Hello,

We sell small household appliances online in Japan and want a first robot vacuum cleaner for small flats. It is for people who won't pay for a mapping robot but want the floor done while they are out. We plan for 100,000 a year. The shop price is 12,800 yen, so it must leave the factory at 4,500 yen or less, battery included.

The floors are mostly wood, vinyl and tile, with thin rugs. It has to cross rug edges and door strips of 6 mm, travel at 0.25 m/s or more, and pick up dust lying against the skirting board. It must fit between chair legs and under low furniture: at most 300 mm across and 85 mm high. Soft parts that bend aside don't count in the width. It must not drive off a stair, on pale or dark floors. If the floor's colour matters, the owner must be able to correct for it without tools. A light knock on furniture anywhere across the front should turn it round and leave no mark.

We need 50 minutes of cleaning per charge and a full battery again within 6 hours. Our charging stand supplies 18 V DC; we will shape it to suit your machine. The bin should hold at least 0.15 litres.

Everything goes out as single parcels, by the cheapest post, which refuses goods with special transport rules. Parcels get dropped from 80 cm. Keep the machine under 1.7 kg. Most returns in this class are for wound-up hair and dead batteries, so owners must be able to empty it, clear hair and change the battery without tools.

Regards,
Purchasing

# The design

**What the rug, the parcel and the price ask for**

I allow 1.5 kg for the machine, or 14.7 N. Three loads then matter. The first is the 6 mm rug edge, which sets wheel torque and ground clearance. The second is the parcel. A fall of 800 mm onto packing that gives 10 mm peaks near 2 × 800 / 10 = 160 g, so every heavy part inside needs a hold for that, or packing that bears on it. The third is the knock: at 0.29 m/s the machine carries ½ × 1.5 × 0.29² = 0.06 J.

The price decides the cleaning method. A driven roller brush lifts more from carpet, but it needs another motor and gearbox, and it winds up hair. The floors are mostly hard, so I use suction alone, fed by two side brushes. One brush would be cheaper but would leave one side's skirting unswept. With two, at 77 mm either side and a sweep radius of 78 mm, the bristles meet at the middle and reach 20 mm beyond the body.

**Stacking it in 76 mm**

The bin has to lift out from above and the mouth has to be underneath, so the bin sits in the centre. It is deep over the mouth and shallow behind, with the fan under the shallow half. A fan beside the bin would take the room of a wheel drive. Stacked like this, the scroll runs from 19 to 38.5 mm above the floor, the bin's rear underside is at 42.7, the filter's top at 58 and the cover's at 76. Bin, drives and wheels side by side come to a body 270 mm across.

The battery is the heaviest single part, at 290 g, and only the rear has room for it. An axle through the body's centre would let the robot spin within its own outline. But I estimate the centre of mass 22 mm behind the centre, so with the caster in front it would sit down on its tail. I put the axle 37 mm behind the centre. The weight is then 15 mm ahead of the axle, and the caster roller 104.5 mm ahead, so the driven wheels carry 14.7 × (1 − 15/104.5) = 12.6 N. The price is a wider turn: the nose swings 173 mm from the middle of the axle, so the robot must back off before it turns. Two wheels and a caster always touch the floor, so I leave out suspension.

**Wheel drives**

On a 62 mm tyre a 6 mm edge has a lever of √(31² − 25²) = 18.3 mm. The drive's torque unloads the caster, so at 7.35 N a wheel that takes 0.135 N·m. A brushed 280-size motor gives 2.3 mN·m running and 8.3 at its current limit. With a reduction of 90 and an estimated efficiency of 0.45, that is 0.093 N·m running, which I rate at 0.08, and 0.33 at the limit. The edge is a short effort between the two. At 8,100 rpm the wheel turns at 90 rpm, which is 0.29 m/s.

The motor's can is 30.8 mm long and the bay beside the bin is 29 mm wide, so the motor can't lie across, as a plain spur train would want. It lies fore and aft and drives through a worm. A single worm stage of 90:1, even at module 0.5, needs a wheel 46 mm over its tips. With a 6 mm worm the motor then sits 25.5 mm above the axle and its top reaches 69 mm, which leaves no room for a housing under the top shell's round shoulder. I split the ratio instead: a worm on 20 teeth, then a planetary stage of 1 + 56/16 = 4.5. The drum is 45 mm and clears the floor by 8.5 mm.

The worm is turned brass, because it runs fast against plastic. The worm wheel and sun are one acetal piece, the planets PA6, and the ring gear is moulded into the acetal outer shell. The carrier is glass-filled PBT, for stiff pins. It runs in a plain bore, with a steel pin as its second bearing. The worm also holds the wheels, so there is no brake. The drawback is that an owner who pushes the robot along drags its tyres.

The side brushes use a smaller motor and a 50:1 worm stage. Each brush hub slides on a hexagon, held by a hooked retainer that should let go at a pull of about 13 N. That is how hair gets cleared.

**Knocks and stairs**

The bumper covers 157 degrees of the front and slides 4 mm on two arms. Two stainless leaf springs return it, and a flag on each arm breaks a light beam after 1.3 mm. The springs together push with only 1 to 2 N, so a light touch registers. They can't absorb 0.06 J in 4 mm, so a full-speed knock ends on six ribs against the chassis nose. A ribbed TPE strip is what touches the furniture.

Three infrared sensors look down. The front one is 42 mm ahead of the caster's contact, which at 0.29 m/s gives 0.14 s to stop. Just after reversing the roller still points forward, and only 19 mm remain. The controller therefore starts forward at no more than 0.29 × 19/42 = 0.13 m/s until the roller has swung round. Each has a sliding shutter that trims its window, for the owner's floor colour.

**Power**

Running takes about 13 W. Lithium cells would be lighter, but they bring the transport rules that the cheap post refuses. Nickel-metal hydride would hold more, at a higher price. Twelve nickel-cadmium AA cells of 1.0 Ah give 14.4 V × 1.0 Ah = 14.4 Wh, or 66 minutes at 13 W. The cadmium closes some markets outside Japan and calls for take-back. In a dropped parcel the pack presses with 0.29 × 9.81 × 160 = 455 N, so its cover hangs on two side tabs and a rear hook, not on a snap.

**Making it**

At 100,000 a year nearly every housing and gear is injection moulded, mostly in ABS, with acetal or PA6 where things rub. That asks for walls of mostly 1.5 to 2 mm, draft of mostly 0.6 to 1 degree, and edges leaning 3 degrees at windows where the mould halves shut on each other. Left and right drive shells, drive covers and brush housings need separate cavities, which I accept for a symmetrical machine. Springs and contacts are stamped, foam seals die cut, the caster's stem cold headed and the mouth's rubber lip cut from extrusion. Motors, pack, switch, connectors and screws are bought.

The chassis takes sensors, contacts, fan and brush drives from above, and caster, inlet and wheel sets from below. The main board follows, then the leads, clipped round the bin well. On the main board, battery, switch, fan and charge leads have plugs that don't fit each other's sockets. No lead crosses a moving joint. Six screws hold the top shell. For repair, a wheel set comes out under a cover with one screw, on the slack in its lead.

**Check against the request**

- Size: met, 270 mm wide, 271 mm long over the bumper strip (limit 300), 76 mm high (limit 85).
- Mass: not shown. I allow 1.5 kg of the 1.7, but the pieces must still be added up.
- Speed: met by calculation, 0.29 m/s against 0.25.
- 6 mm edges: the torque suffices, but the tyre needs a grip of 18.3/25 = 0.73. The brush hubs hang 3.5 mm above the floor and must ride up the edge on their cones, and the mouth's rim, at 6 mm, has nothing to spare and must be raised. The edge bears 18.3 mm ahead of the axle, the weight only 15, so the nose lifts: weight must move forward or the axle back. To be tested.
- Skirting: the bristles reach it; pick-up is to be tested. I estimate 4 litres of air a second. Rugs will come out less clean than with a roller.
- Stairs: to be tested on pale and dark floors. Nothing looks backwards, so the controller lets the robot reverse only briefly. A stair may still lie behind: it must keep to floor it has just crossed, or get a rear sensor.
- Knocks: to be tested for marks. The last 12 degrees to each side are not sensed. That is the outer 4 mm of the width each side: may it stay so, or must the bumper reach farther round?
- Running time: not shown. I calculate 53 minutes, but the 13 W is an estimate. The controller stops the drives with a tenth of the pack left, after 0.9 × 66 = 59 minutes. Cells are rated over five hours, and emptied within one they give about a tenth less, or 0.9 × 59 = 53 minutes. Cells of 0.8 Ah would be cheaper, but would stop after 42. Even so there is little in hand for ageing cells. To be tested; if it draws over 14 W, it needs larger cells.
- Charging: 1.0 Ah × 1.4 / 0.28 A = 5 hours, but near the end twelve cells stand close to the stand's 18 V and the current falls. At 1.5 V each they reach all 18, so the charge board needs a step-up converter, which isn't in the model yet. The controller ends the charge after 6 hours at the latest. To be tested.
- Bin: not shown, though I calculate 0.15 litres. There are about 0.19 litres of room in front of the filter, but dust above the top of the riser may fall back when the fan stops. A riser that ended 52 mm above the floor would have only 0.107 litres below its top. It ends at 63 mm, which adds 42 cm² × 1.1 cm = 0.046, for 0.153 together. The 6.5 mm left under the bin's lid is more than the 6 mm under the mouth's rim, though long pieces may catch there. The last 0.02 litres lie higher than the filter and may slide onto it, so only 0.13 are sure: the filter's front wall must rise to 63 mm too. To be tested with a full bin.
- Parcel drop: to be tested. The battery cover is close to its limit beside its tabs, and the drive covers can't hold the wheel drives alone, so the packing, still to be designed, must bear on the battery cover and the wheels.
- Transport rules: served by the cells without lithium. Please have your post confirm it.
- Emptying and battery without tools: met. The top cover unsnaps at about 20 N and the bin lifts out; the battery cover slides off over 22 mm.
- Hair without tools: met at the side brushes, missed at the caster and the drive wheels. The caster and drive wheels don't come off without tools. Between tyre and arch only 1.8 mm are open on the inside and at most 4 mm on the outside, too little for fingers, so the wheels must be made to come off by hand. Fingers can't get in beside the caster's roller, so the caster must snap in and pull out by hand, and its roller must come out of the fork the same way. I still have to work out two snaps that let go at a pull by hand, hold in a dropped parcel and leave fork and roller free to turn.
- Cost: not costed, so the 4,500 yen are not shown; quotes must settle it before release. Suction alone, brushed wheel and brush motors without encoders, fixed wheels and nickel-cadmium cells serve it.

I haven't yet put the snap-in caster, the removable wheels or the other changes that this list calls for into the model that follows. They hold up the release.

design.py (build123d, millimetres) builds the pieces and their assembly, and ends with product, the parts list, where each made piece names the folder of its shop programs. Its other words: bodies: what moves as one, the first standing still; joins: how the copies of a body hold; joints: a tree, each at 0 in the pose drawn; holds_by: the pair that keeps a setting, or hand, or load; flexible: thin and springy; stops: copies that meet at the end of a range; couples: gears, screws, belts and cables; rolls: how it runs on the floor; springs: their two ends; cables: drawn only; order: each copy with the way it comes from, and how far; show: about six seconds of the product at work; along: threaded on before the wire is fixed; planet: wheels on a carrier; yearly: how many are made in a year; spec: the ratings, loads, sizes and flows of such a product; drives: what moves each axis; tools: tool points with their payload. Part 1 of 4:

FILE: design.py
"""Round robot vacuum cleaner, 270 x 76: two driven wheels, a caster, two side brushes, a fan and a bumper.

The front is -y and the robot's left is +x. Handed pieces are drawn for the left and mirrored.
"""
import functools
import math

from build123d import *


# Moulding
WALL, THIN, DRAFT, LEAST_DRAFT = 2, 1.6, 1, 0.6
SHUT_DRAFT = 3  # the edges of windows, where one half of a mould shuts on the other
COVE, THIN_COVE = WALL / 2, THIN / 2  # inside corners between walls
PIN_GATE_D, GATE_RELIEF = 1.2, 0.5  # a face that runs past a gate is set back from its vestige
GATE_FLAT = 0.4  # keeps the vestige of an edge gate out of a seam
SEAM_GAP = 0.3  # round covers and lids
BOSS_D, PILOT_D, CLEAR_D, HEAD_ROOM_D = 5.6, 2.05, 2.9, 5.8  # for 2.6 mm tapping screws
PILOT_L = 10.5  # deeper pilots of the chassis taper beyond the screw's point
SCREW_D, SHORT_SCREW, SCREW, LONG_SCREW, GUIDE_SCREW = 2.6, 6, 8, 9.5, 12
SPIGOT_D, SPIGOT_BORE, SPIGOT_FIT = 4.3, 2.7, 0.05  # hollow dowels round the screws
SPIGOT_SLIDE = 0.3  # of two dowels, one sits in a slot that leaves it this much each way

# Body
BODY_R, HEIGHT, BELLY_Z, SEAM_Z, TOP_Z = 135, 76, 14, 39, 75.5
BILGE_R = 25  # lower edge
SHOULDER_R, SHOULDER_Z, CREASE_R = 30, 74, 98.5
NOSE_R, NOSE_Y = 125.3, 5  # the set-back front wall behind the bumper, and its centre
CHIN_R, CHIN_FILLET, CHIN_TOP_R = 118, 7, 127
SHELF_Z, SHELF_FILLET, DECK_R, DECK_BLEND = 70, 21, 94, 6
STEP_OUTER, STEP_INNER, STEP_DRAFT = (140, -11.5), (80, -29.5), 4  # where the body steps in for the bumper
RAMP_Y, RAMP_ANGLE = -78.5, 4
SHELL_SCREWS = [(61, -91.5), (120.3, 40), (30, 115.5)]
SHELL_SCREW_Z, SHELL_BOSS_Z, SCREW_WELL_D = 41, 43, 9.2

# Underside
FAN_Y, DOME_D, DOME_Z, DOME_DRAFT, DOME_BLEND = 36, 78, 9, 22, 2.5
LABEL_W, LABEL_L, LABEL_DEEP, SPRUE_Y = 68, 31, 0.5, 46
MOP_X, MOP_Y, MOP_W, MOP_L, MOP_TOP_L = 51.5, 39.5, 12, 38, 23
MOP_SLOT_Y, MOP_SLOT_W, MOP_SLOT_L = 42.5, 4.5, 9.5
MOP_SLOT_Z = 17
GUIDE_X, GUIDE_Y, GUIDE_WELL_W, GUIDE_WELL_L = 35.5, -95.3, 17, 21.5
GUIDE_WELL_Z = 29
RINGS, RING_D = [(49.5, -89), (59.5, -40)], 4.4
VENTS, VENT_Y, VENT_W = [(68, 110.3), (72.7, 107.2), (77.4, 103.8)], 100.3, 2.4  # x and rear end

# Wheels
AXLE_Y, WHEEL_X, TYRE_D, TYRE_W, TYRE_RIBS, TREAD = 37, 103, 62, 16, 36, 1.2
AXLE_Z = TYRE_D / 2
ARCH_R, ARCH_X = 32.7, 93.2  # 1.3 beside the top of the tyre, which leans in by 0.6 at most
ARCH_SIDE = [(113, 2), (115, 31), (111.6, 72)]
RIM_D, BEAD_D, HUB_FACE = 54, 56, 2.8

# Drive gearbox: x points to the rear, y up and z outward from the seam
DRIVE_X, DRUM_R, DRUM_HALF = 77.5, 22.5, 8
CHEEK_R, CHEEK_HALF = 16.5, 14
CHEEK_PADS, CHEEK_PAD_D = [(-9.5, -10.3), (9.5, -10.3), (0, 13)], 3.5
BAY_HALF, BAY_FRONT, BAY_ROOF_END, BAY_ROOF_Z = 14.6, 12, 58, 54.5
DRIVE_COVER_X, DRIVE_COVER_Y, COVER_T = (61.3, 93), (6.5, 94.5), 1.8
DRIVE_TAB_Y, DRIVE_TAB_W, DRIVE_CUP_Z, BULGE_R = 2, 11, 18, 19.5
DRIVE_PAD_X, DRIVE_PAD_Y = 95.6, 99
COVER_RIB_XS, COVER_RIB_Y, COVER_RIB_H = (9.2, 13), (14, 90), 5
GEAR_MODULE, SUN_TEETH, PLANET_TEETH, RING_TEETH, PLANETS, BACKLASH = 0.5, 16, 20, 56, 3, 0.05
DRIVE_WORM = dict(module=1, pitch_d=10, length=12)
DRIVE_WHEEL_TEETH, DRIVE_WHEEL_W, WORM_BACKLASH = 20, 4, 0.14  # the backlash is in modules
DRIVE_WORM_Y = (DRIVE_WORM["pitch_d"] + DRIVE_WORM["module"] * DRIVE_WHEEL_TEETH) / 2
ORBIT_R = GEAR_MODULE * (SUN_TEETH + PLANET_TEETH) / 2
PLANETARY_RATIO = 1 + RING_TEETH / SUN_TEETH
PLANET_Z, PLANET_W, CARRIER_Z, CARRIER_R = 7, 3.4, 10.6, 12.5
KEEPER_D, KEEPER_BORE, KEEPER_T, KEEPER_Z = 24, 9.3, 0.5, 6.3  # the washer between worm and planets
SUN_GATE_R, PLANET_GATE_R, PIN_SHOULDER_D = 2.5, 3.2, 4.2
PIN_D, AXLE_PIN_L, AXLE_PIN_Z, RUNNING = 3, 30, -12, 0.2
JOURNAL_D, JOURNAL_END, HEX_AF, HEX_END = 8, 21.5, 6.4, 29
DRIVE_EARS = [(-21, 14), (23.5, -9.5), (44, 31.6)]
DRIVE_EAR_T = 2.5
DRIVE_MOTOR = dict(d=24.2, flats=18.3, body=30.8, cap=6, tabs=3.5, boss=8, boss_h=2, shaft=28, face=17)  # 280 frame
MOTOR_SHAFT_D, KNURL_D, WORM_LEAD_IN = 2, 2.02, 0.2
WORM_RELIEF = 0.1  # both ends of a worm are chamfered at 45 degrees to this far under the root

# Side brushes
BRUSH_X, BRUSH_Y, BRUSH_WELL_D, BRUSH_WELL_Z = 77, -68, 49, 21
BRUSH_D, BRUSH_SKIRT_D, RETAINER_D = 35, 43, 16
BRUSH_Z, RETAINER_Z, BRUSH_RIM_Z, BRUSH_TOP_Z = 3.5, 5.3, 8, 15.5  # the rim clears a 7.5 mm step, the top the bumper
TUFTS, TUFT_D, TUFT_L, TUFT_R, TUFT_Z, TUFT_DROOP = 24, 2, 4.5, 14.2, 11.8, 24
BRUSH_DISH_R = 12  # inside of the hub's rim, which backs the tufts' holes while the anchors are driven in
BRISTLE_R, BRISTLE_FLOOR_R, BRISTLE_D = 78, 62, 0.25
BRISTLES = [(-5.5, 7), (-3.2, 3), (-1, 0), (1.2, 6), (2.8, 1), (5.8, 9)]  # splay, and how much each is short
SKIRT_SLOT_W = 1.4
BRUSH_TURNS = {1: 16, -1: 11}
BRUSH_UNIT_Z, BRUSH_UNIT_ANGLE = 33.2, 20
BRUSH_WORM = dict(module=0.5, pitch_d=6, length=9)
BRUSH_TEETH, BRUSH_WHEEL_W, BRUSH_WEB_D, BRUSH_WHEEL_HUB_D, BRUSH_GATE_R = 50, 4, 20, 11, 3.8
BRUSH_WORM_X = (BRUSH_WORM["pitch_d"] + BRUSH_WORM["module"] * BRUSH_TEETH) / 2
BRUSH_MOTOR = dict(d=20.1, flats=15.1, body=25, cap=5, tabs=3, boss=6.1, boss_h=1.6, shaft=22, face=14)  # 130 frame
BRUSH_EARS = [(-12, -14.5), (12.5, 14.5), (0.3, 34)]  # a dowel in a hole, a dowel in a slot, a screw alone
BRUSH_CHAMBER_R, BRUSH_CHAMBER_HALF, CASE_T, BRUSH_NECK_D, BRUSH_NECK_Z = 13.6, 4.1, 1.5, 11.8, 19
BRUSH_HEX_AF, COLLAR_D, COLLAR_Z, COLLAR_T, RETAINER_HOOK_W = 6, 12, 13, 1.8, 3.6
BRUSH_JOURNAL_D, BRUSH_KEY_AF, BRUSH_TIP_D, BRUSH_BOSS_H, BRUSH_PILOT_L = 7, 5.6, 5.2, 3, 10
BRUSH_SHAFT_TOP = BRUSH_UNIT_Z + BRUSH_CHAMBER_HALF + BRUSH_BOSS_H + RUNNING

# Caster
CASTER_Y, CASTER_WELL_D, CASTER_TRAIL, ROLLER_D, ROLLER_W = -79, 45, 11.5, 18, 8
FORK_D, FORK_W, FORK_GAP, FORK_Z, ROLLER_PIN_D = 24, 16, 9.6, 21.5, 2
CASTER_WELL_Z, SOCKET_Z, STEM_SEAT_Z, STEM_D, STEM_HEAD_D, STEM_HEAD_T, STEM_GROOVE_D = 26, 37, 18.5, 4, 7, 1.4, 3.2
CLIP_Z, CLIP_SLOT, STEM_TOP = SOCKET_Z + 0.2, 0.65, SOCKET_Z + 2.2

# Bumper
BUMPER_R, BUMPER_LIP_R, BUMPER_Z, BUMPER_TOP_R, BUMPER_TOP_Z, BUMPER_TRAVEL = 134, 125.5, 16, 101.5, 75, 4
BUMPER_END, BUMPER_CORNER_R, BUMPER_BEAD_W, BUMPER_BEAD_H = [(134.5, -26.5), (90, -35)], 6, 2, 0.6
STOP_XS, STOP_T, STOP_TOP_Z = (14, 52, 72), 1.9, 37  # ribs that land on the chassis's nose and take the knock
BUMPER_SCREW_R, BUMPER_SCREW_SEAT, BUMPER_SCREW_ANGLES = 129.4, 3, (-68.6, 0, 68.6)  # angles count from the front
BOSS_GAP_W, BOSS_GAP_L, BOSS_GAP_TOP_Z = 13, 9, 54  # gaps in the nose, into which the side bosses swing at a knock on a corner
BUMPER_NOTCH, BUMPER_NOTCH_D, BUMPER_NOTCH_Z = (83, -72), 45, 20.5
PIP_ANGLES, PIP_SLOPE, PIP_D, PIP_H = (-70, -35, 0, 35, 70), 35, 5.5, 0.8
STRIP_ANGLE, STRIP_H, STRIP_T, STRIP_RIBS, STRIP_RIB_H = 76, 6, 1.1, 70, 1.2
STRIP_TABS, STRIP_TAB_T = [(3.5, 11.5), (19.5, 39), (44, 65), (72, 75.5)], 1.2
ARM_W, ARM_END_Y, ARM_ROOT_Y, ARM_TOP_Z, FLAG_Y = 11, -89, -117.5, 38.7, -76.8  # the flag cuts its beam after 1.3 mm
ARM_Z = GUIDE_WELL_Z + WALL + 0.1
FLAG_X = GUIDE_X + (ARM_W - THIN) / 2
GUIDE_D, GUIDE_FLANGE_D, GUIDE_SPIGOT_D, GUIDE_SPIGOT_L, GUIDE_OVERRUN = 6, 11, 4.7, 1.2, 1
GUIDE_REST_Y = GUIDE_Y - BUMPER_TRAVEL / 2
LEAF_T, LEAF_W, LEAF_SCREW, LEAF_Z, LEAF_ANGLE, LEAF_FOOT, POST_D = 0.25, 4.5, (5, -94), 38.8, 8, 7, 3.6  # the blade runs 1.3 over the guide's well
LEAF_PRELOAD = 6  # degrees that the blade is bent further than it sits

# Cliff sensors: x runs along the slot to the round eye, z = 0 is the shutter's seat
CLIFF_PLACES = [((0, -109.6, 19), 0), ((106.3, -19.8, 17), 78.2), ((-106.3, -19.8, 17), 101.8)]
CLIFF_SLOT, CLIFF_SLOT_W, EYE_X, EYE_D, WINDOW_X = (-20, 14), 9, 10, 3.4, (-1, 6.2)
CLIFF_REBATE, CLIFF_REBATE_W, THUMB_X = (-16, 4), 10.2, -10
SHUTTER_X, SHUTTER_TRAVEL, CLIFF_PIPS = (-14.7, 0.7), (-5.3, 6.3), (-10, -7.3, -4.6, -1.9)
HOOD_W, HOOD_Z, HOOD_TOP, CLIFF_SCREWS, CLIFF_BOARD_T = 11, 1.3, 8, (-23.8, 17.8), 1
CLIFF_BOARD_X = (CLIFF_SCREWS[0] - 3.6, CLIFF_SCREWS[1] + 3.6)
PAD_X, PAD_SIZE, PAD_T, PAD_CORNER = -10.5, 6, 1.5, 0.8

# Inlet
MOUTH_Y, MOUTH_W, MOUTH_L = -29, 57, 11
THROAT_W, THROAT_L, FUNNEL_W, FUNNEL_L, NOZZLE_Z = 78, 14.6, 104, 17.6, 6
INLET_PLATE = [(36, -78, 1), (56.5, -28, 12), (52, -15, 2)]
NOZZLE_RAMP, NOZZLE_REAR, LIP_L = (-47, -40), -17.5, 102
LIP_Z, MOUTH_LEAD_IN, MOUTH_SEAL_PLAY = 0.4, 0.7, 1
INLET_HOOK_X, INLET_HOOK_Y, INLET_HOOK_W, INLET_WINDOW_L = 37, -55.5, 8, 3.5
INLET_CATCH_Z, INLET_HOOK_ROOT = 25, 6.5
INLET_SEAT_Z = BELLY_Z + THIN + WALL

# Battery
BATTERY_COVER = [(55.5, 77.6, 3), (55.5, 97, 6), (59.5, 104, 6), (59.5, 140)]
BATTERY_COVER_TOP = 33
TONGUE_X, TONGUE_W, TONGUE_L, DETENT, COVER_SLIDE = 31, 10, 14, 0.8, 22
SIDE_TAB_Y, TAB_T, PACK_REST_XS = (81, 95), 2.2, (15.4, 49.9)
REAR_HOOK_W, REAR_LEDGE_Y, REAR_LEDGE_Z = 20, 115.5, 21
SLOT_XS, SLOT_W, SLOT_START, SLOT_BRIDGES = (3.9, 11.6, 19.2, 39.5, 47.2), 1.9, 85.5, (93.5, 105)
SLOT_BRIDGE_RS = (117.5, 128)
SKID_X, SKID_Y, SKID_W, SKID_L = 29, 101.5, 8.4, 24
SKID_Z = 8.5  # the skids clear a 7.5 mm step that the wheels have come down from
GRIP_X, GRIP_YS, ARROW_W, ARROW_Y = (33, 45), (80, 82, 84), 19, (79.3, 85)
CELL_D, PACK_L, PACK_Y, PACK_Z = 14.5, 102, 95, 18.5  # twelve IEC AA cells, 2 x 2 x 3
PACK_W, PACK_H = 2 * CELL_D, 3 * CELL_D
HOOD_X, HOOD_REAR, AIR_GAP_X, AIR_GAP_Y = 51.7, 110.2, (9, 44.5), (70, 80.4)  # the battery's hood, and the top of its gaps for the air
HOOD_ROOF_Z = PACK_Z + PACK_H + 0.6
TERMINAL_X, TERMINAL_Y, CONTACT_SCREW_X, CONTACT_Z, CONTACT_T, CONTACT_W = 14, 91, 36, 70.1, 0.3, 6
CONTACT_FLOOR = 1.2  # closes the holes of the live screws, 0.6 under their points
CONTACT_TAIL, SOLDER_HOLE_X, SOLDER_HOLE_D, CONTACT_PRELOAD = 8, -5.6, 1.6, 7  # the preload is in degrees
CHARGE_ANGLE, CHARGE_R, CHARGE_W, CHARGE_T = 32.7, 132.3, 16, 0.5  # the angle counts from the rear
CHARGE_POCKET_Z, CHARGE_HOLES = 35, (5, -7.5)

# Top
LID_D, FINGER_W, FINGER_R, FINGER_DEEP = 150, 27, 91, 5
LEDGE_Z, LEDGE_T, LID_TAB_W, LID_CATCH_ANGLE, LID_CATCH_ARC = 67.8, 1.8, 16, 15, 5
SKIRT_CHAMFER = 0.6  # the cover's edge clears the cove of its recess
LID_CATCH_R, LID_CATCH_Z, BARB = LID_D / 2 + 0.5, LEDGE_Z - LEDGE_T, 0.8  # the edge that the catches grip
PANEL_R, PANEL_W, PANEL_ANGLE = 89.3, 16.4, 33.5  # its centre line
PANEL_GATE_Y = GATE_FLAT - PANEL_R - PANEL_W / 2
PANEL_HOOK_X, PANEL_HOOK_Y, PANEL_CATCH_Z = 46, -76.5, 61
HATCH_W, HATCH_ANGLE = 14, 22  # under the panel, over the sockets of switch and lamps
SWITCH_Y, LAMP_R, LAMP_ANGLE, LAMP_D, LAMP_Z = -89, 86.5, 14.5, 5, 62.6
SWITCH_RIM, SWITCH_CUT, SWITCH_DEPTH, SWITCH_TILT = (15, 10.5, 1.5), (13.5, 8.5), 10.5, 11  # KCD11 snap-in rocker
SWITCH_PANELS, SWITCH_TABS, SWITCH_TAB = (0.8, 2), (0, 5), (0.8, 2.8, 6)

# Bin, 0.2 litres
WELL_X, WELL_Y, WELL_FILLETS = 55.5, (-51, 67), (20, 36)
WELL_STEP_Y, WELL_DEEP_Z, WELL_SHALLOW_Z = -5.3, 20.4, 42.7
FINGER_BAY_X, FINGER_BAY_Y, FINGER_BAY_Z = 70, (-22, 2), 54
BIN_PLAY, BIN_RIM_Z, RISER_Z, BIN_LUG_Y, BIN_LUG_Z, BIN_HOOK_W = 0.6, 69.5, 63, -10, 59, 6.5  # 0.15 litres lie below the riser's top
FILTER_Y, FILTER_Z, FILTER_RIM, FILTER_PITCH, FILTER_GRIP, CLOTH_T = -1, 58, 3, 25, (16, 6), 0.5
BIN_FLOOR_Z, FILTER_BAR_Y = WELL_SHALLOW_Z + THIN, 31
# Air: 48 cm2 of polyester filter fleece, 80 g/m2, which passes 2 m/s at 200 Pa. At 4 l/s it takes 80 Pa of the fan's 300 and the ducts 200;
# the air then runs at 4.8 m/s under the nozzle's rim and 6.7 m/s up the riser.
MOUTH_SEAL_T, FAN_SEAL_T, SEAL_W, SEAL_SQUEEZE = 4, 5, 5.5, 0.3

# Fan
IMPELLER_D, IMPELLER_Z, BLADES, BLADE_ROOT_R, BLADE_TOP_Z = 62, 21.5, 24, 22.5, 36
IMPELLER_PLATE_T = 2
SCROLL_R, SCROLL_STEP, SCROLL_FLARE, SCROLL_Z, SCROLL_TOP_Z, OUTLET = 34, 2, 6, 19, 37, (-14, 39)
FAN_EYE_D, FAN_EARS, FAN_EAR_D, FAN_SPIGOT_D = 44, [(36.5, -19), (-50.5, 27)], 7.2, 4.8
FAN_MOTOR_D, FAN_MOTOR_H, FAN_MOTOR_Z, FAN_SHAFT_D, FAN_SHAFT_L, FAN_PCD = 28, 16, 28, 3, 8, 18
FAN_GROOVE_D, FAN_GROOVE_Z = 2.3, 6.4  # for a DIN 6799 clip

# Boards
BOARD_T = 1.6
MAIN_BOARD_X, MAIN_BOARD_Y, MAIN_BOARD_Z, MAIN_BOARD_SCREWS = 54, (-104, -55.5), 44, [(26, -62), (15, -95)]
CHARGE_BOARD_X, CHARGE_BOARD_Y, CHARGE_BOARD_Z, CHARGE_BOARD_SCREWS = (40, 60), (21, 72), 23, [(43.5, 25), (56, 68)]
BARRIER_Y, BARRIER_H = -75.5, 10.8  # ITR9608 light barriers

# Wiring. A socket is given by its place on the board and the direction of its row of pins
PH = dict(series="PH", pitch=2, end=1.95, sides=(-2.8, 1.7), high=6, mated=8)  # JST PH, 2 A
XH = dict(series="XH", pitch=2.5, end=2.45, sides=(-3.4, 2.35), high=7, mated=9.8)  # JST XH, 3 A
ZH = dict(series="ZH", pitch=1.5, end=1.5, sides=(-2.2, 1.3), high=4.5, mated=5.6)  # JST ZH, 1 A
SOCKET_WALL, SOCKET_FLOOR = 0.5, 1.5
MAIN_SOCKETS = {"left drive": (50, -82, 90), "right drive": (-50, -82, -90), "left brush": (50, -66.5, 90), "right brush": (-50, -66.5, -90)}
MAIN_FAN_SOCKET, MAIN_CHARGE_SOCKET = (-50, -59.5, -90), (50, -59.5, 90)  # ZH of 2 and 3 ways, so that neither lead fits a brushed motor's socket
MAIN_POWER_SOCKET, MAIN_SWITCH_SOCKET = (50, -74.25, 90), (14.25, -86.5, 0)  # XH of 2 ways for the battery, and of 3 for the switch
MAIN_LAMP_SOCKET = (-13.5, -86.5, 0)
MAIN_CLIFF_SOCKETS = [(0, -99.5, 0), (50, -90, 90), (-50, -90, -90)]
CHARGE_SOCKETS = {"plates": (50, 61, 0), "charge": (54, 31, 0)}
CLIFF_SOCKET_X = -12
WIRE_D, POWER_WIRE_D, ZH_WIRE_D, LOOM_Z, POWER_RISE_Z, COMB_Y, COMB_XS = 1.2, 1.3, 1.1, 58.3, 61, 17, (72.3, 81.6)
CLIP_XS, CLIP_T = (61.2, 65.2, 69.2), 1.6  # teeth that grip a pair of wires between them
LID_CLIP_Y, LID_CLIP_Z, FLOOR_CLIP_Y, FLOOR_CLIP_Z = -38, 44.5, -9, 23


# ---------------------------------------------------------------- sketches and features

def sin(angle):
    return math.sin(math.radians(angle))


def cos(angle):
    return math.cos(math.radians(angle))


def tan(angle):
    return math.tan(math.radians(angle))


def polar(radius, angle):
    return radius * cos(angle), radius * sin(angle)


def ahead(radius, angle):
    """A point at an angle from the robot's front."""
    return polar(radius, angle - 90)


def both(points):
    """Points of the left side, followed by their mirror images."""
    return [*points, *((-x, *rest) for x, *rest in points)]


def rect(x0, x1, y0, y1, radius=0):
    with BuildSketch() as plan:
        with Locations(((x0 + x1) / 2, (y0 + y1) / 2)):
            Rectangle(abs(x1 - x0), abs(y1 - y0))
        if radius:
            fillet(plan.vertices(), radius)
    return plan.sketch


def tile(x, y, width, length, radius=0):
    return rect(x - width / 2, x + width / 2, y - length / 2, y + length / 2, radius)


def discs(diameter, *centres):
    with BuildSketch() as plan:
        with Locations(*(centres or [(0, 0)])):
            Circle(diameter / 2)
    return plan.sketch


def oval(x, y, width, length):
    with BuildSketch() as plan:
        with Locations((x, y)):
            SlotOverall(max(width, length), min(width, length), rotation=0 if width > length else 90)
    return plan.sketch


def link(start, end, width):
    """A bar with round ends between two centres."""
    with BuildSketch() as plan:
        SlotCenterPoint((Vector(start) + Vector(end)) / 2, end, width)
    return plan.sketch


def hexagon(across_flats):
    with BuildSketch() as plan:
        RegularPolygon(across_flats / 2, 6, major_radius=False)
    return plan.sketch


def figure(*corners):
    """A polygon; a corner's third number is its radius."""
    with BuildSketch() as plan:
        with BuildLine():
            Polyline([corner[:2] for corner in corners], close=True)
        make_face()
        for x, y, radius in (corner for corner in corners if len(corner) == 3):
            fillet(plan.vertices().sort_by_distance((x, y, 0))[0], radius)
    return plan.sketch


def symmetric(corners):
    """A polygon from the corners of its left half."""
    return figure(*corners, *((-x, *rest) for x, *rest in reversed(corners)))


def pair(sketch):
    return Sketch([*sketch.faces(), *(face.mirror(Plane.YZ) for face in sketch.faces())])


def several(sketches):
    return Sketch([face for sketch in sketches for face in sketch.faces()])


def grown(sketch, by):
    return offset(sketch, by, kind=Kind.INTERSECTION, mode=Mode.PRIVATE) if by else sketch


def pad(sketch, start, end, draft=LEAST_DRAFT, mode=Mode.ADD, on=Plane.XY):
    """Extrudes a sketch from one height to another. The draft narrows it on its way."""
    faces = [face if face.normal_at().Z > 0 else -face for face in sketch.faces()]
    prisms = extrude(faces, abs(end - start), taper=draft, mode=Mode.PRIVATE).solids()
    prisms = [prism if prism.center().Z * (end - start) > 0 else prism.mirror(Plane.XY) for prism in prisms]
    add([on.location * Pos(Z=start) * prism for prism in prisms], mode=mode)


def pocket(sketch, start, end, draft=LEAST_DRAFT, on=Plane.XY):
    pad(sketch, start, end, draft, Mode.SUBTRACT, on)


def spin(profile, *centres, mode=Mode.ADD, start=90, arc=360):
    """Revolves a profile, drawn as radius and height, about upright axes."""
    solid = revolve((Rot(Z=start) * Plane.XZ.location * profile).faces(), Axis.Z, arc, mode=Mode.PRIVATE)
    add([Pos(*centre) * solid for centre in centres or [(0, 0)]], mode=mode)


def level_edges(builder, z):
    return builder.edges().filter_by(lambda edge: all(abs((edge @ at).Z - z) < 1e-3 for at in (0, 0.5, 1)))


def sharp_edges(builder, where):
    """The edges whose middle lies in a given region, and whose faces meet there at an angle."""
    normals = {}
    for face in builder.faces():
        for edge in face.edges():
            if edge.length > 0.01 and where(edge @ 0.5):
                normals.setdefault(edge, []).append(face.normal_at(edge @ 0.5))
    return [edge for edge, sides in normals.items() if len(sides) == 2 and sides[0].get_angle(sides[1]) > 30]


def rounded_pad(sketch, start, end, radius, draft=LEAST_DRAFT, mode=Mode.ADD):
    """A pad whose far edge is rounded."""
    with BuildPart(mode=Mode.PRIVATE) as block:
        pad(sketch, start, end, draft)
        fillet(level_edges(block, end), radius)
    add(block.part, mode=mode)


def post(radius, start, end, cove=THIN_COVE, at=(0, 0)):
    """A round, drafted pad with a cove at its root."""
    foot, sunk = radius + cove + 0.1, start - math.copysign(0.1, end - start)
    spin(figure((0, sunk), (foot, sunk), (foot, start), (radius, start, cove), (radius - abs(end - start) * tan(LEAST_DRAFT), end), (0, end)), at)


def pilots(centres, start, end, on=Plane.XY):
    pocket(discs(PILOT_D, *centres), start, end, 0, on)


def spigots(centres, start, end, diameter=SPIGOT_D):
    """Hollow dowels that point down, with a lead-in."""
    radius = diameter / 2
    spin(figure((0, start), (radius, start), (radius, end + 0.5), (radius - 0.25, end), (0, end)), *centres)


def slot_ends(at, fixed):
    """The centres of a dowel's slot, which points at the fixed dowel: the near one, then the far one."""
    along = (Vector(at) - Vector(fixed)).normalized() * SPIGOT_SLIDE
    return Vector(at) - along, Vector(at) + along


def gate_sweep(radius):
    """The diameter of the relief for a pin gate that circles at this radius."""
    return 2 * (radius + GATE_RELIEF) + PIN_GATE_D


def teeth_row(xs, y):
    return several(tile(x, y, CLIP_T, 5) for x in xs)


def other_hand(piece, about=Plane.YZ):
    with BuildPart() as mirrored:
        add(mirror(piece, about, mode=Mode.PRIVATE))
    return mirrored.part


def gear(module, teeth, thinner, phase=0, addendum=1, dedendum=1.25, round_root=False):
    """Involute teeth of 20 degrees, the first one at the angle phase."""
    pitch_r = module * teeth / 2
    base_r, tip_r, root_r = pitch_r * cos(20), pitch_r + addendum * module, pitch_r - dedendum * module
    foot_r = pitch_r - 0.8 * module if round_root else max(base_r, root_r)

    def involute(radius):
        pressure = math.acos(base_r / radius)
        return math.tan(pressure) - pressure

    def flank(radius, side):
        half = (math.pi * module / 2 - thinner) / (2 * pitch_r) + involute(pitch_r) - involute(max(radius, base_r))
        return polar(radius, side * math.degrees(half))

    with BuildLine() as tooth:
        for side in (-1, 1):
            ThreePointArc(flank(foot_r, side), flank((foot_r + tip_r) / 2, side), flank(tip_r, side))
            if root_r < foot_r and not round_root:
                Line(flank(root_r, side), flank(foot_r, side))
        Line(flank(tip_r, -1), flank(tip_r, 1))
        if round_root:
            ThreePointArc(flank(foot_r, 1), polar(root_r, 180 / teeth), Vector(flank(foot_r, -1)).rotate(Axis.Z, 360 / teeth))
        else:
            Line(flank(root_r, 1), Vector(flank(root_r, -1)).rotate(Axis.Z, 360 / teeth))
    edges = [edge.rotate(Axis.Z, phase + 360 * k / teeth) for k in range(teeth) for edge in tooth.edges()]
    return Sketch([Face(Wire(edges))])


def worm_wheel(worm, teeth, width, phase):
    """Right-handed teeth, slanted by the worm's lead angle."""
    twist = math.degrees(2 * width / (worm["pitch_d"] * teeth))
    ends = [Pos(Z=way * width / 2) * gear(worm["module"], teeth, 0, phase + way * twist / 2, round_root=True).face() for way in (-1, 1)]
    loft(ends, ruled=True)


def on_plane(place):
    return Plane(origin=place.position, x_dir=place.x_axis.direction, z_dir=place.z_axis.direction)


def point(place, *at):
    return tuple((place * Pos(*at)).position)


def way(place, *along):
    """A direction of a placed piece, in the product's frame."""
    return [round(v, 5) + 0 for v in Vector(point(place, *along)) - place.position]


# ---------------------------------------------------------------- where the units stand

SIDES = (1, -1)
CLIFFS = [Location(at, (0, 0, angle)) for at, angle in CLIFF_PLACES]
CHARGE_PLACES = [Rot(Z=-side * CHARGE_ANGLE) * Pos(0, CHARGE_R) for side in SIDES]
CHARGE_SCREWS = [point(place, -side * CHARGE_HOLES[0], CHARGE_HOLES[1])[:2] for side, place in zip(SIDES, CHARGE_PLACES)]
FAN = Pos(0, FAN_Y)
OUTLET_END = Plane((0, OUTLET[1], SCROLL_TOP_Z), z_dir=(0, *polar(1, -SHUT_DRAFT)))  # of the scroll, where its moulds shut
FAN_SCREWS = [(x, FAN_Y + y) for x, y in FAN_EARS]
BUMPER_SCREWS = [ahead(BUMPER_SCREW_R, angle) for angle in BUMPER_SCREW_ANGLES]
LAMPS = [ahead(LAMP_R, side * LAMP_ANGLE) for side in SIDES]


def drive_place(side):
    return Location(Plane(origin=(side * DRIVE_X, AXLE_Y, AXLE_Z), x_dir=(0, 1, 0), z_dir=(1, 0, 0)))


def axle_place(side):
    """On the wheel's axis, with z pointing outward."""
    return drive_place(side) * Rot(Y=90 - 90 * side)


def brush_unit_place(side):
    return Location((side * BRUSH_X, BRUSH_Y, BRUSH_UNIT_Z), (0, 0, -side * BRUSH_UNIT_ANGLE))


def brush_place(side):
    return Location((side * BRUSH_X, BRUSH_Y, 0), (0, 0, -side * BRUSH_UNIT_ANGLE + BRUSH_TURNS[side] * 360 / BRUSH_TEETH))


BRUSH_SCREWS = [point(brush_unit_place(side), side * x, y)[:2] for side in SIDES for x, y in BRUSH_EARS]


# ---------------------------------------------------------------- chassis

def behind_step(inset):
    return grown(symmetric([STEP_INNER, STEP_OUTER, (STEP_OUTER[0], 2 * BODY_R)]), -inset)


def bilge_profile(inset):
    flat_r, radius = BODY_R - BILGE_R, BILGE_R - inset
    with BuildSketch() as profile:
        with BuildLine():
            Polyline((flat_r + radius, SEAM_Z), (0, SEAM_Z), (0, BELLY_Z + inset), (flat_r, BELLY_Z + inset))
            CenterArc((flat_r, SEAM_Z), radius, -90, 90)
        make_face()
    return profile.sketch


def bilge_solid(inset):
    with BuildPart() as bowl:
        spin(bilge_profile(inset), start=-90)
    return bowl.part


@functools.cache
def lower_body(inset):
    """The chassis as one solid, or the same a wall further in."""
    floor = BELLY_Z + inset
    with BuildPart() as nose:
        spin(figure((0, floor), (CHIN_R - 0.7 * inset, floor, CHIN_FILLET - inset), (CHIN_TOP_R - 1.06 * inset, SEAM_Z), (0, SEAM_Z)))
        pad(Pos(0, NOSE_Y) * Rot(Z=90) * discs(2 * (NOSE_R - inset)), SEAM_Z, 0, DRAFT, Mode.INTERSECT)
        rise = (BODY_R + RAMP_Y) * tan(RAMP_ANGLE)
        pocket(figure((RAMP_Y, floor), (-BODY_R, floor + rise), (-BODY_R, 0), (RAMP_Y, 0)), -BODY_R, BODY_R, 0, Plane.YZ)
        pocket(rect(-BODY_R, BODY_R, 0, 2 * BODY_R), 0, HEIGHT, 0)
    with BuildPart() as mop_socket:
        pad(tile(MOP_X, MOP_Y, MOP_W - 2 * inset, MOP_L + 10), floor, DOME_Z + inset, 10)
        flanks = [(MOP_L / 2 - inset / 3, floor), (MOP_TOP_L / 2 - inset / 3, DOME_Z + inset)]
        pad(Pos(MOP_Y, 0) * symmetric(flanks), 0, BODY_R, 0, Mode.INTERSECT, Plane.YZ)
    with BuildPart() as body:
        add(bilge_solid(inset))
        pad(behind_step(inset), SEAM_Z, 0, STEP_DRAFT, Mode.INTERSECT)
        add(nose.part)
        pad(pair(rect(DRIVE_COVER_X[0], DRIVE_PAD_X - inset, AXLE_Y, DRIVE_PAD_Y - inset, 7 - inset)), SEAM_Z, floor, DRAFT)
        dome_r = DOME_D / 2 - 0.7 * inset
        root = [(0, floor), (dome_r, floor)] if inset else [(0, floor + 1), (dome_r + 1, floor + 1), (dome_r + 1, floor), (dome_r, floor, COVE)]
        spin(figure(*root, (dome_r - (BELLY_Z - DOME_Z) * tan(DOME_DRAFT), DOME_Z + inset, DOME_BLEND - inset), (0, DOME_Z + inset)), (0, FAN_Y))
        add([mop_socket.part, other_hand(mop_socket.part)])
    return body.part


def drive_cover_plan(grow):
    (x0, x1), (y0, y1) = DRIVE_COVER_X, DRIVE_COVER_Y
    tab = link((DRIVE_X, DRIVE_TAB_Y), (DRIVE_X, y1 / 2), DRIVE_TAB_W + 2 * grow)
    return rect(x0 - grow, x1 + grow, y0 - grow, y1 + grow, 2 + grow) + tab


def inlet_plan(grow):
    return grown(symmetric(INLET_PLATE), grow) - discs(CASTER_WELL_D + 2 * (WALL - min(grow, SEAM_GAP)), (0, CASTER_Y))


def battery_cover_plan(grow):
    return grown(symmetric(BATTERY_COVER), grow)


def wheel_arch(grow):
    with BuildSketch() as plan:
        with BuildLine():
            side = ThreePointArc([(x + grow, y) for x, y in ARCH_SIDE])
            Polyline(side @ 1, (ARCH_X - grow, ARCH_SIDE[-1][1]), (ARCH_X - grow, ARCH_SIDE[0][1]), side @ 0)
        make_face()
    with BuildSketch() as arch:
        with BuildLine():
            top = CenterArc((AXLE_Y, AXLE_Z), ARCH_R + grow, DRAFT, 180 - 2 * DRAFT)
            Polyline(top @ 0, top @ 0 - (top % 0) * AXLE_Z, top @ 1 + (top % 1) * AXLE_Z, top @ 1)
        make_face()
    with BuildPart() as well:
        pad(plan.sketch, BELLY_Z - 1, HEIGHT)
        pad(arch.sketch, 0, BODY_R, 0, Mode.INTERSECT, Plane.YZ)
        fillet(sharp_edges(well, lambda at: at.Z > BELLY_Z), THIN_COVE + grow)
    return well.part


def battery_hood(grow):
    """The room for the pack, entered from below."""
    front, rear, roof = BATTERY_COVER[0][1] - SEAM_GAP - grow, HOOD_REAR + grow, HOOD_ROOF_Z + grow
    with BuildPart() as hood:
        pad(rect(-HOOD_X - grow, HOOD_X + grow, front, rear), BELLY_Z - 1, roof)
        chamfer(hood.faces().sort_by(Axis.Z)[-1].edges().sort_by(Axis.Y)[-1], 3.5 + 0.6 * grow)
        fillet(sharp_edges(hood, lambda at: at.Z > BELLY_Z), THIN_COVE + grow)
    return hood.part


def drive_bay(grow):
    """The room for a wheel set, or the same grown by its walls, which end beside the motor."""
    thin = grow * THIN / WALL
    with BuildPart() as bay:
        plan = rect(DRIVE_X - BAY_HALF - thin, DRIVE_X + BAY_HALF + thin, BAY_FRONT - thin, DRIVE_COVER_Y[1] + SEAM_GAP, 1.5 + thin)
        rounded_pad(plan, BELLY_Z + 1, BAY_ROOF_Z + grow, THIN_COVE + thin)
        if grow:
            split(bisect_by=Plane((0, BAY_ROOF_END, BAY_ROOF_Z), z_dir=(0, *polar(1, SHUT_DRAFT))), keep=Keep.BOTTOM)
    return bay.part


@functools.cache
def side_wells(grow):
    """What is sunk into the left of the underside, or the same grown by a wall."""
    below, thin = BELLY_Z - 1, grow * THIN / WALL
    with BuildPart() as wells:
        add(wheel_arch(thin))
        pad(drive_cover_plan(SEAM_GAP + grow), below, BELLY_Z + COVER_T + grow, 0)
        pad(discs(DRIVE_TAB_W - 1.4 + 2 * grow, (DRIVE_X, DRIVE_TAB_Y)), below, DRIVE_CUP_Z + grow)
        add(drive_bay(grow))
        rounded_pad(oval(GUIDE_X, GUIDE_Y, GUIDE_WELL_W + 2 * grow, GUIDE_WELL_L + 2 * grow), below, GUIDE_WELL_Z + grow, COVE, DRAFT)
        radius, roof = BRUSH_WELL_D / 2 + grow, BRUSH_WELL_Z + grow
        foot = [(radius + 1, below), (radius + 1, BELLY_Z + WALL), (radius - 0.3, BELLY_Z + WALL, COVE)] if grow == WALL else [(radius, below)]
        spin(figure((0, below), *foot, (radius - 1, roof, 2 + grow), (0, roof)), (BRUSH_X, BRUSH_Y))
        pad(CHARGE_PLACES[0] * rect(-CHARGE_W / 2 - 1 - thin, CHARGE_W / 2 + 1 + thin, -0.2 - thin, 10), CHARGE_POCKET_Z - 14, CHARGE_POCKET_Z + grow)
    return wells.part


def underside_wells(grow):
    """All that is sunk into the underside."""
    below, radius, roof = BELLY_Z - 1, CASTER_WELL_D / 2 + grow, CASTER_WELL_Z + grow
    with BuildPart() as middle:
        spin(figure((0, below), (radius + 0.1, below), (radius - 0.8, roof, 8 + grow), (0, roof)), (0, CASTER_Y))
        pad(inlet_plan(SEAM_GAP + grow), below, BELLY_Z + THIN + grow, 0)
        add(battery_hood(grow * THIN / WALL))
    return [middle.part, side_wells(grow), other_hand(side_wells(grow))]


@functools.cache
def chassis_room(inset):
    """All that lies above the chassis's skin."""
    with BuildPart() as room:
        add(lower_body(inset))
        pad(tile(0, 0, 3 * BODY_R, 3 * BODY_R), SEAM_Z, 2 * HEIGHT, 0)
        add(underside_wells(inset), mode=Mode.SUBTRACT)
        pocket(discs(SCREW_WELL_D + 0.4 - 2 * (WALL - inset), *both(SHELL_SCREWS)), BELLY_Z - 1, SHELL_BOSS_Z - WALL + inset)
        if inset == WALL:  # coves at the feet of the caster's and the guides' wells, the arches and the bays
            feet = [(GUIDE_X, GUIDE_Y), (WHEEL_X, ARCH_SIDE[0][1]), (DRIVE_X, BAY_FRONT)]
            for x, y in [(0, CASTER_Y - CASTER_WELL_D / 2), *both(feet)]:
                fillet(room.edges().sort_by_distance((x, y, BELLY_Z + WALL))[0], THIN_COVE)
    return room.part


def rear_ledge_plan(grow):
    """Behind the battery's hood, for the cover's hook."""
    half = REAR_HOOK_W / 2 + 1 + grow
    return rect(-half, half, HOOD_REAR + 0.5, REAR_LEDGE_Y + grow)


def battery_sill():
    """The way of the battery cover, under the walls of the hood."""
    with BuildPart() as sill:
        pad(battery_cover_plan(SEAM_GAP), BELLY_Z - 1, BELLY_Z + WALL, 0)
        pad(battery_cover_plan(SEAM_GAP), BELLY_Z + WALL, PACK_Z + 0.5, SHUT_DRAFT)
    return sill.part


@functools.cache
def battery_opening():
    below = BELLY_Z - 1
    kept = rect(-BODY_R, BODY_R, 0, 100) + rect(-HOOD_X - WALL, HOOD_X + WALL, 0, HOOD_REAR + WALL) + discs(SCREW_WELL_D + 2, *both(SHELL_SCREWS[2:])) + rear_ledge_plan(0.2)
    with BuildPart() as opening:
        spin(rect(0, BODY_R, below, BATTERY_COVER_TOP) - bilge_profile(COVER_T + RUNNING), start=-90)
        pad(battery_cover_plan(SEAM_GAP), below, BATTERY_COVER_TOP + SEAM_GAP, mode=Mode.INTERSECT)
        add(battery_sill())
        pad(battery_cover_plan(SEAM_GAP) - kept, below, BATTERY_COVER_TOP + SEAM_GAP)
    return opening.part


def chassis_bosses():
    """Posts and seats inside the chassis."""
    floor = BELLY_Z + WALL
    with BuildPart() as on_bilge:
        pad(discs(BOSS_D, *CHARGE_SCREWS), floor, CHARGE_POCKET_Z + WALL)
        add(bilge_solid(WALL / 2), mode=Mode.INTERSECT)
    with BuildPart() as bosses:
        pad(discs(SCREW_WELL_D - 0.4, *both(SHELL_SCREWS)), SHELL_BOSS_Z - 1, SHELL_BOSS_Z + 1, 0)
        pad(discs(FAN_EAR_D - 0.2, *FAN_SCREWS), floor - 1, SCROLL_TOP_Z - CASE_T)
        pad(discs(BOSS_D, *CHARGE_BOARD_SCREWS), floor - 1, CHARGE_BOARD_Z)
        pad(discs(BOSS_D + 1, *both(MAIN_BOARD_SCREWS)), floor, MAIN_BOARD_Z)
        pad(discs(BOSS_D + 0.7, *BRUSH_SCREWS), floor - 1, BRUSH_UNIT_Z - CASE_T)
        pad(discs(BOSS_D, *both([LEAF_SCREW])), CASTER_WELL_Z - 1, LEAF_Z)
        pad(tile(0, LEAF_SCREW[1] + 6.8, 2 * LEAF_SCREW[0] - LEAF_FOOT + 0.06, 5.5), CASTER_WELL_Z + 1, LEAF_Z + 1.2)  # keeps both springs from turning on their screws
        pad(discs(STEM_D + 4.4, (0, CASTER_Y)), CASTER_WELL_Z + 1, SOCKET_Z)
        pad(discs(BOSS_D, *both([(DRIVE_X, DRIVE_TAB_Y)])), DRIVE_CUP_Z + 1, DRIVE_CUP_Z + SCREW)
        pad(discs(BOSS_D, *both([(CONTACT_SCREW_X, TERMINAL_Y)])), HOOD_ROOF_Z + 1, CONTACT_Z)
        add(on_bilge.part)
        pad(pair(tile(MOP_X, MOP_SLOT_Y, MOP_W - 2 * WALL + 0.6, MOP_SLOT_L + 2 * THIN)), DOME_Z + 1, MOP_SLOT_Z + THIN)  # caps over the mop's sockets
        pad(pair(several(tile(x, COMB_Y, 1.5, 6) for x in COMB_XS)), BAY_ROOF_Z + 1, LOOM_Z + 3)  # combs for the wires
        pad(pair(teeth_row(CLIP_XS[:2], FLOOR_CLIP_Y)), floor - 1, FLOOR_CLIP_Z + 4)
        pad(rear_ledge_plan(0), PACK_Z, REAR_LEDGE_Z, 0)
        pad(pair(tile(INLET_HOOK_X, INLET_HOOK_Y + 0.9, INLET_HOOK_W, 1.4)), floor, INLET_CATCH_Z)
        for place in map(on_plane, CLIFFS):
            pad(rect(CLIFF_SLOT[0] - 1.5, CLIFF_SLOT[1] + 1.5, -HOOD_W / 2 - 0.3, HOOD_W / 2 + 0.3, 1.5), -1.4, 0, 0, on=place)
            pad(discs(BOSS_D - 0.2, *[(x, 0) for x in CLIFF_SCREWS]), -1.4, HOOD_TOP - CASE_T, on=place)
    return bosses.part


def corner_vents():
    with BuildPart() as vents:
        pad(pair(several(rect(x - VENT_W / 2, x + VENT_W / 2, VENT_Y, end) for x, end in VENTS)), BELLY_Z + 1, CHARGE_POCKET_Z - 4)
    return vents.part


@functools.cache
def windows_from_below():
    below, neck = BELLY_Z - 1, JOURNAL_D / 2 + WALL + 0.1
    journal_slot = Pos(AXLE_Y, 0) * symmetric([(neck + 0.6, below), (neck, AXLE_Z + neck, neck - 0.2)])
    with BuildPart() as windows:
        for side in SIDES:
            pad(journal_slot, side * (DRIVE_X + CHEEK_HALF), side * (ARCH_X + 1), 0, on=Plane.YZ)
        for place in map(on_plane, CLIFFS):
            pad(rect(*CLIFF_SLOT, -CLIFF_SLOT_W / 2, CLIFF_SLOT_W / 2, 1.2), -5, 1, on=place)
            pad(rect(*CLIFF_REBATE, -CLIFF_REBATE_W / 2, CLIFF_REBATE_W / 2, 0.5), -5, -1.8, on=place)
        pad(discs(HEAD_ROOM_D, *both(SHELL_SCREWS)), below, SHELL_SCREW_Z)
        pad(discs(3.4, *both(MAIN_BOARD_SCREWS[:1])), below, MAIN_BOARD_Z - 10)
    return windows.part


def boss_gap_plan():
    return pair(Rot(Z=BUMPER_SCREW_ANGLES[-1] + 1.5) * tile(0, 2 - NOSE_R, BOSS_GAP_W, BOSS_GAP_L))


@functools.cache
def windows_from_above():
    """Gaps for the air, level ways for the battery cover's tabs, gaps for the bumper's arms and bosses and for the charge contacts."""
    with BuildPart() as windows:
        pad(pair(rect(*AIR_GAP_X, *AIR_GAP_Y)), HOOD_ROOF_Z + 3, BELLY_Z + WALL, SHUT_DRAFT)
        half = BATTERY_COVER[0][0]
        pad(pair(rect(half - 0.7, half + 2.9, SIDE_TAB_Y[0] - 0.2, BATTERY_COVER[2][1] - 0.9)), BELLY_Z + WALL + 3, BELLY_Z + WALL, SHUT_DRAFT)
        pad(pair(tile(GUIDE_X, ARM_ROOT_Y - 3, ARM_W + 2.6, 22)), SEAM_Z + 1, GUIDE_WELL_Z - 5, SHUT_DRAFT)
        pad(boss_gap_plan(), SEAM_Z + 1, GUIDE_WELL_Z - 4, SHUT_DRAFT)
        pad(several(place * tile(0, 0.25, CHARGE_W + 0.6, 1.4) for place in CHARGE_PLACES), CHARGE_POCKET_Z - 1, SEAM_Z + 1, 0)
    return windows.part


def chassis_holes():
    floor, below = BELLY_Z + WALL, BELLY_Z - 1
    with BuildPart() as holes:
        pad(pair(tile(MOP_X, MOP_SLOT_Y, MOP_SLOT_W, MOP_SLOT_L)), DOME_Z - 1, MOP_SLOT_Z)
        pad(tile(0, FAN_Y, LABEL_W, LABEL_L) - discs(3, (0, SPRUE_Y)), DOME_Z - 1, DOME_Z + LABEL_DEEP, 0)
        for x, y in RINGS:
            pad(discs(RING_D, (x, y), (-x, y)), below, BELLY_Z + max(RAMP_Y - y, 0) * tan(RAMP_ANGLE) + 0.4, 0)
        pad(pair(rect(DRIVE_X - 11.2, DRIVE_X + 11.2, AXLE_Y + DRIVE_MOTOR["face"] - 2.2, BAY_ROOF_END + 1)), BAY_ROOF_Z - 1, HEIGHT, 0)
        pad(pair(oval(GUIDE_X, GUIDE_Y + GUIDE_OVERRUN / 2, GUIDE_D + 0.4, GUIDE_D + BUMPER_TRAVEL + GUIDE_OVERRUN)), GUIDE_WELL_Z - 1, ARM_Z, 0)
        pad(discs(COLLAR_D + 0.4, *both([(BRUSH_X, BRUSH_Y)])), BRUSH_WELL_Z - 1, BRUSH_WELL_Z + WALL + 1, 0)
        pad(discs(STEM_D + RUNNING, (0, CASTER_Y)), CASTER_WELL_Z - 1, SOCKET_Z + 1, 0)
        pad(oval(0, MOUTH_Y, THROAT_W + 2 * THIN + 0.4, THROAT_L + 2 * THIN + 0.2), below, INLET_SEAT_Z + 1, 0)
        pad(pair(tile(INLET_HOOK_X, INLET_HOOK_Y - 1, INLET_HOOK_W + 0.6, 2.4)), below, INLET_SEAT_Z + 1, 0)
        pad(pair(rect(TERMINAL_X - 6, CONTACT_SCREW_X - 8, TERMINAL_Y - CONTACT_W / 2 - 0.3, TERMINAL_Y + CONTACT_W / 2 + 0.3)), HOOD_ROOF_Z - 1, CONTACT_Z, 0)
        pad(pair(tile(TONGUE_X, BATTERY_COVER[0][1] - TONGUE_L + 1.8, TONGUE_W + 1, 3)), floor - DETENT, floor + 1, 0)  # the battery cover's detents
        pad(discs(CLEAR_D, *both(SHELL_SCREWS)), SHELL_SCREW_Z - 1, HEIGHT, 0)
        pad(discs(BOSS_D + 0.4, *both(SHELL_SCREWS)), SHELL_BOSS_Z, HEIGHT, 0)
        pad(discs(FAN_SPIGOT_D + 0.15, *FAN_SCREWS), SCROLL_TOP_Z - CASE_T - 1.2, SCROLL_TOP_Z, 0)
        screw_holes = [(both(MAIN_BOARD_SCREWS[:1]), MAIN_BOARD_Z, MAIN_BOARD_Z - 8), (both(MAIN_BOARD_SCREWS[1:]), MAIN_BOARD_Z, CASTER_WELL_Z),
                       (FAN_SCREWS, SCROLL_TOP_Z, floor), (CHARGE_BOARD_SCREWS, CHARGE_BOARD_Z, floor - 0.2), (BRUSH_SCREWS, BRUSH_UNIT_Z, BRUSH_WELL_Z + WALL),
                       (both([LEAF_SCREW]), LEAF_Z, CASTER_WELL_Z + WALL), (both([(DRIVE_X, DRIVE_TAB_Y)]), DRIVE_CUP_Z - 1, DRIVE_CUP_Z + LONG_SCREW),
                       (both([(CONTACT_SCREW_X, TERMINAL_Y)]), CONTACT_Z, HOOD_ROOF_Z + CONTACT_FLOOR), (CHARGE_SCREWS, SEAM_Z, CHARGE_POCKET_Z - 11)]
        screw_holes += [([point(place, x, 0)[:2] for x in CLIFF_SCREWS], place.position.Z + HOOD_TOP, place.position.Z - 0.5) for place in CLIFFS]
        for centres, start, end in screw_holes:
            straight = max(end, start - PILOT_L)
            pad(discs(PILOT_D, *centres), start, straight, 0)
            if straight > end:
                pad(discs(PILOT_D, *centres), straight, end, DRAFT)
    return holes.part

@functools.cache
def make_chassis():
    with BuildPart() as late:
        # ribs that hold each gearbox's inner cheek
        pad(pair(several(tile(DRIVE_X - BAY_HALF + 1.3, AXLE_Y + way * (CHEEK_R + 0.8), 3.8, 1.9) for way in SIDES)), BAY_ROOF_Z + 1, AXLE_Z - 2)
        pad(several(rect(x - 0.7, x + 0.7, BATTERY_COVER[0][1] - 1, PACK_Y - PACK_W / 2 - 0.1) for x in (-46, 0, 46)), HOOD_ROOF_Z + 0.5, PACK_Z + 8, 0.5)  # ribs against the pack
        for place, side in zip(map(on_plane, CLIFFS), (1, -1, 1)):
            pad(discs(1.6, *[(x, side * (CLIFF_SLOT_W / 2 + 1.9)) for x in CLIFF_PIPS]), -2, -3.6, 10, on=place)
    with BuildPart() as chassis:
        add([lower_body(0), upper_body(WALL + SEAM_GAP)])
        add(chassis_room(WALL), mode=Mode.SUBTRACT)
        add(chassis_bosses())
        add(underside_wells(0), mode=Mode.SUBTRACT)
        add([battery_opening(), corner_vents(), windows_from_above(), windows_from_below()], mode=Mode.SUBTRACT)
        add(chassis_holes(), mode=Mode.SUBTRACT)
        add(late.part)
    return chassis.part


@functools.cache
def make_drive_cover_left():
    (x0, x1), rear, top = DRIVE_COVER_X, DRIVE_COVER_Y[1], BELLY_Z + COVER_T
    axle = (AXLE_Y, AXLE_Z)
    with BuildPart() as bulges:
        pad(several([rect(x0 + 0.7, DRIVE_X - DRUM_HALF - SEAM_GAP, 0, rear), rect(DRIVE_X + DRUM_HALF + SEAM_GAP, x1 - 0.2, 0, rear)]), BELLY_Z, NOZZLE_Z, 2)
        pad(discs(2 * BULGE_R, axle), x0, x1, 0, Mode.INTERSECT, Plane.YZ)
    with BuildPart() as cover:
        pad(drive_cover_plan(0), top, BELLY_Z, 2)
        pad(discs(DRIVE_TAB_W - 2, (DRIVE_X, DRIVE_TAB_Y)), top, DRIVE_CUP_Z, 0)
        add(bulges.part)
        pad(several(rect(DRIVE_X + way * x - 0.7, DRIVE_X + way * x + 0.7, *COVER_RIB_Y) for way in SIDES for x in COVER_RIB_XS), top, top + COVER_RIB_H)  # they cradle the gearbox
        pocket(discs(2 * CHEEK_R + 0.1, axle), DRIVE_X - CHEEK_HALF - 0.3, DRIVE_X + CHEEK_HALF + 0.3, 0, Plane.YZ)
        pocket(discs(2 * (CHEEK_R + THIN_COVE), axle), DRIVE_X - DRUM_HALF - THIN_COVE, DRIVE_X + DRUM_HALF + THIN_COVE, 0, Plane.YZ)  # clears the coves of the cheeks
        pocket(discs(2 * (DRUM_R + SEAM_GAP), axle), DRIVE_X - DRUM_HALF - SEAM_GAP, DRIVE_X + DRUM_HALF + SEAM_GAP, 0, Plane.YZ)
        hook = figure((rear - THIN, top), (rear, top), (rear + 0.1, top + WALL + 0.1), (rear + 1.7, top + WALL + 0.1), (rear + 1.7, top + 3.2), (rear - THIN + 0.1, top + 3.5))
        pad(hook, DRIVE_X - 8, DRIVE_X + 8, 0, on=Plane.YZ)
        pocket(discs(HEAD_ROOM_D, (DRIVE_X, DRIVE_TAB_Y)), BELLY_Z, DRIVE_CUP_Z - THIN, 0)
        pocket(discs(CLEAR_D, (DRIVE_X, DRIVE_TAB_Y)), BELLY_Z, DRIVE_CUP_Z, 0)
    return cover.part


def make_drive_cover_right():
    return other_hand(make_drive_cover_left())


def battery_slots():
    """Exhaust slots, broken by bridges."""
    slots = []
    for x in SLOT_XS:
        arcs = [math.sqrt(radius ** 2 - x ** 2) for radius in SLOT_BRIDGE_RS]
        bridges = [y for y in SLOT_BRIDGES if y < arcs[0] - 6] + arcs
        slots += [rect(x - SLOT_W / 2, x + SLOT_W / 2, start + 0.6, end - 0.6) for start, end in zip([SLOT_START - 0.6, *bridges], [*bridges, BODY_R + 2])]
    return pair(several(slots))


@functools.cache
def make_battery_cover():
    floor, (half, front, _) = BELLY_Z + COVER_T, BATTERY_COVER[0]
    with BuildPart() as cover:
        spin(bilge_profile(0) - bilge_profile(COVER_T), start=-90)
        pad(battery_cover_plan(0), BELLY_Z - 0.1, BATTERY_COVER_TOP, mode=Mode.INTERSECT)
        pad(pair(oval(SKID_X, SKID_Y, SKID_W, SKID_L)), BELLY_Z + 1.5, SKID_Z, 3)
        fillet(cover.edges().group_by(Axis.Z)[0], 2.8)
        fillet(sharp_edges(cover, lambda at: abs(abs(at.X) - SKID_X) < SKID_W and abs(at.Y - SKID_Y) < SKID_L and at.Z < BELLY_Z + 1), COVER_T / 2)
        rounded_pad(pair(oval(SKID_X, SKID_Y, SKID_W - 3.4, SKID_L - 3.4)), floor + 1.5, SKID_Z + WALL, COVER_T / 2, 3, Mode.SUBTRACT)
        pocket(battery_slots(), BELLY_Z - 1, BATTERY_COVER_TOP - 4)
        pocket(figure((-ARROW_W / 2, ARROW_Y[0]), (ARROW_W / 2, ARROW_Y[0]), (0, ARROW_Y[1])), BELLY_Z - 1, BELLY_Z + 0.5, 0)
        pad(pair(several(link((GRIP_X[0], y), (GRIP_X[1], y), 1) for y in GRIP_YS)), BELLY_Z, BELLY_Z - 0.5, 10)
        # Rests for the pack, front tongues, and two side tabs and a rear hook that carry it up to 160 times its weight
        pad(pair(several(tile(x, PACK_Y, 1.3, PACK_W - 6) for x in PACK_REST_XS)), floor - 0.5, PACK_Z, 0)
        over = BELLY_Z + WALL + 0.1
        back = half - TAB_T
        side_tab = figure((back - 0.6, floor - 0.5), (half, floor - 0.5), (half, over), (half + 2.3, over), (half + 2.3, over + TAB_T), (back, over + TAB_T))
        pad(pair(side_tab), -SIDE_TAB_Y[0], -SIDE_TAB_Y[1], 0, on=Plane.XZ)
        neck, lip, nib = REAR_LEDGE_Y + SEAM_GAP, REAR_LEDGE_Z + 0.1, HOOD_REAR + WALL + 0.2
        hook = figure((neck, floor + 0.2), (neck + TAB_T + 0.3, floor + 0.7), (neck + TAB_T, lip + TAB_T), (nib, lip + TAB_T), (nib, lip + 0.6), (nib + 1, lip), (neck, lip))
        pad(hook, -REAR_HOOK_W / 2, REAR_HOOK_W / 2, 0, on=Plane.YZ)
        tip = front - TONGUE_L
        tongue = figure((front + 1.7, floor - 0.5), (front + 0.1, floor - 0.5), (front + 0.1, over), (tip + 2.4 + DETENT, over), (tip + 2.4, over - DETENT), (tip + 1.6, over - DETENT),
                        (tip, over + 0.1), (tip, over + 1.3), (front + 1.7, over + 1.3))
        for side in SIDES:
            pad(tongue, side * TONGUE_X - TONGUE_W / 2, side * TONGUE_X + TONGUE_W / 2, 0, on=Plane.YZ)
    return cover.part
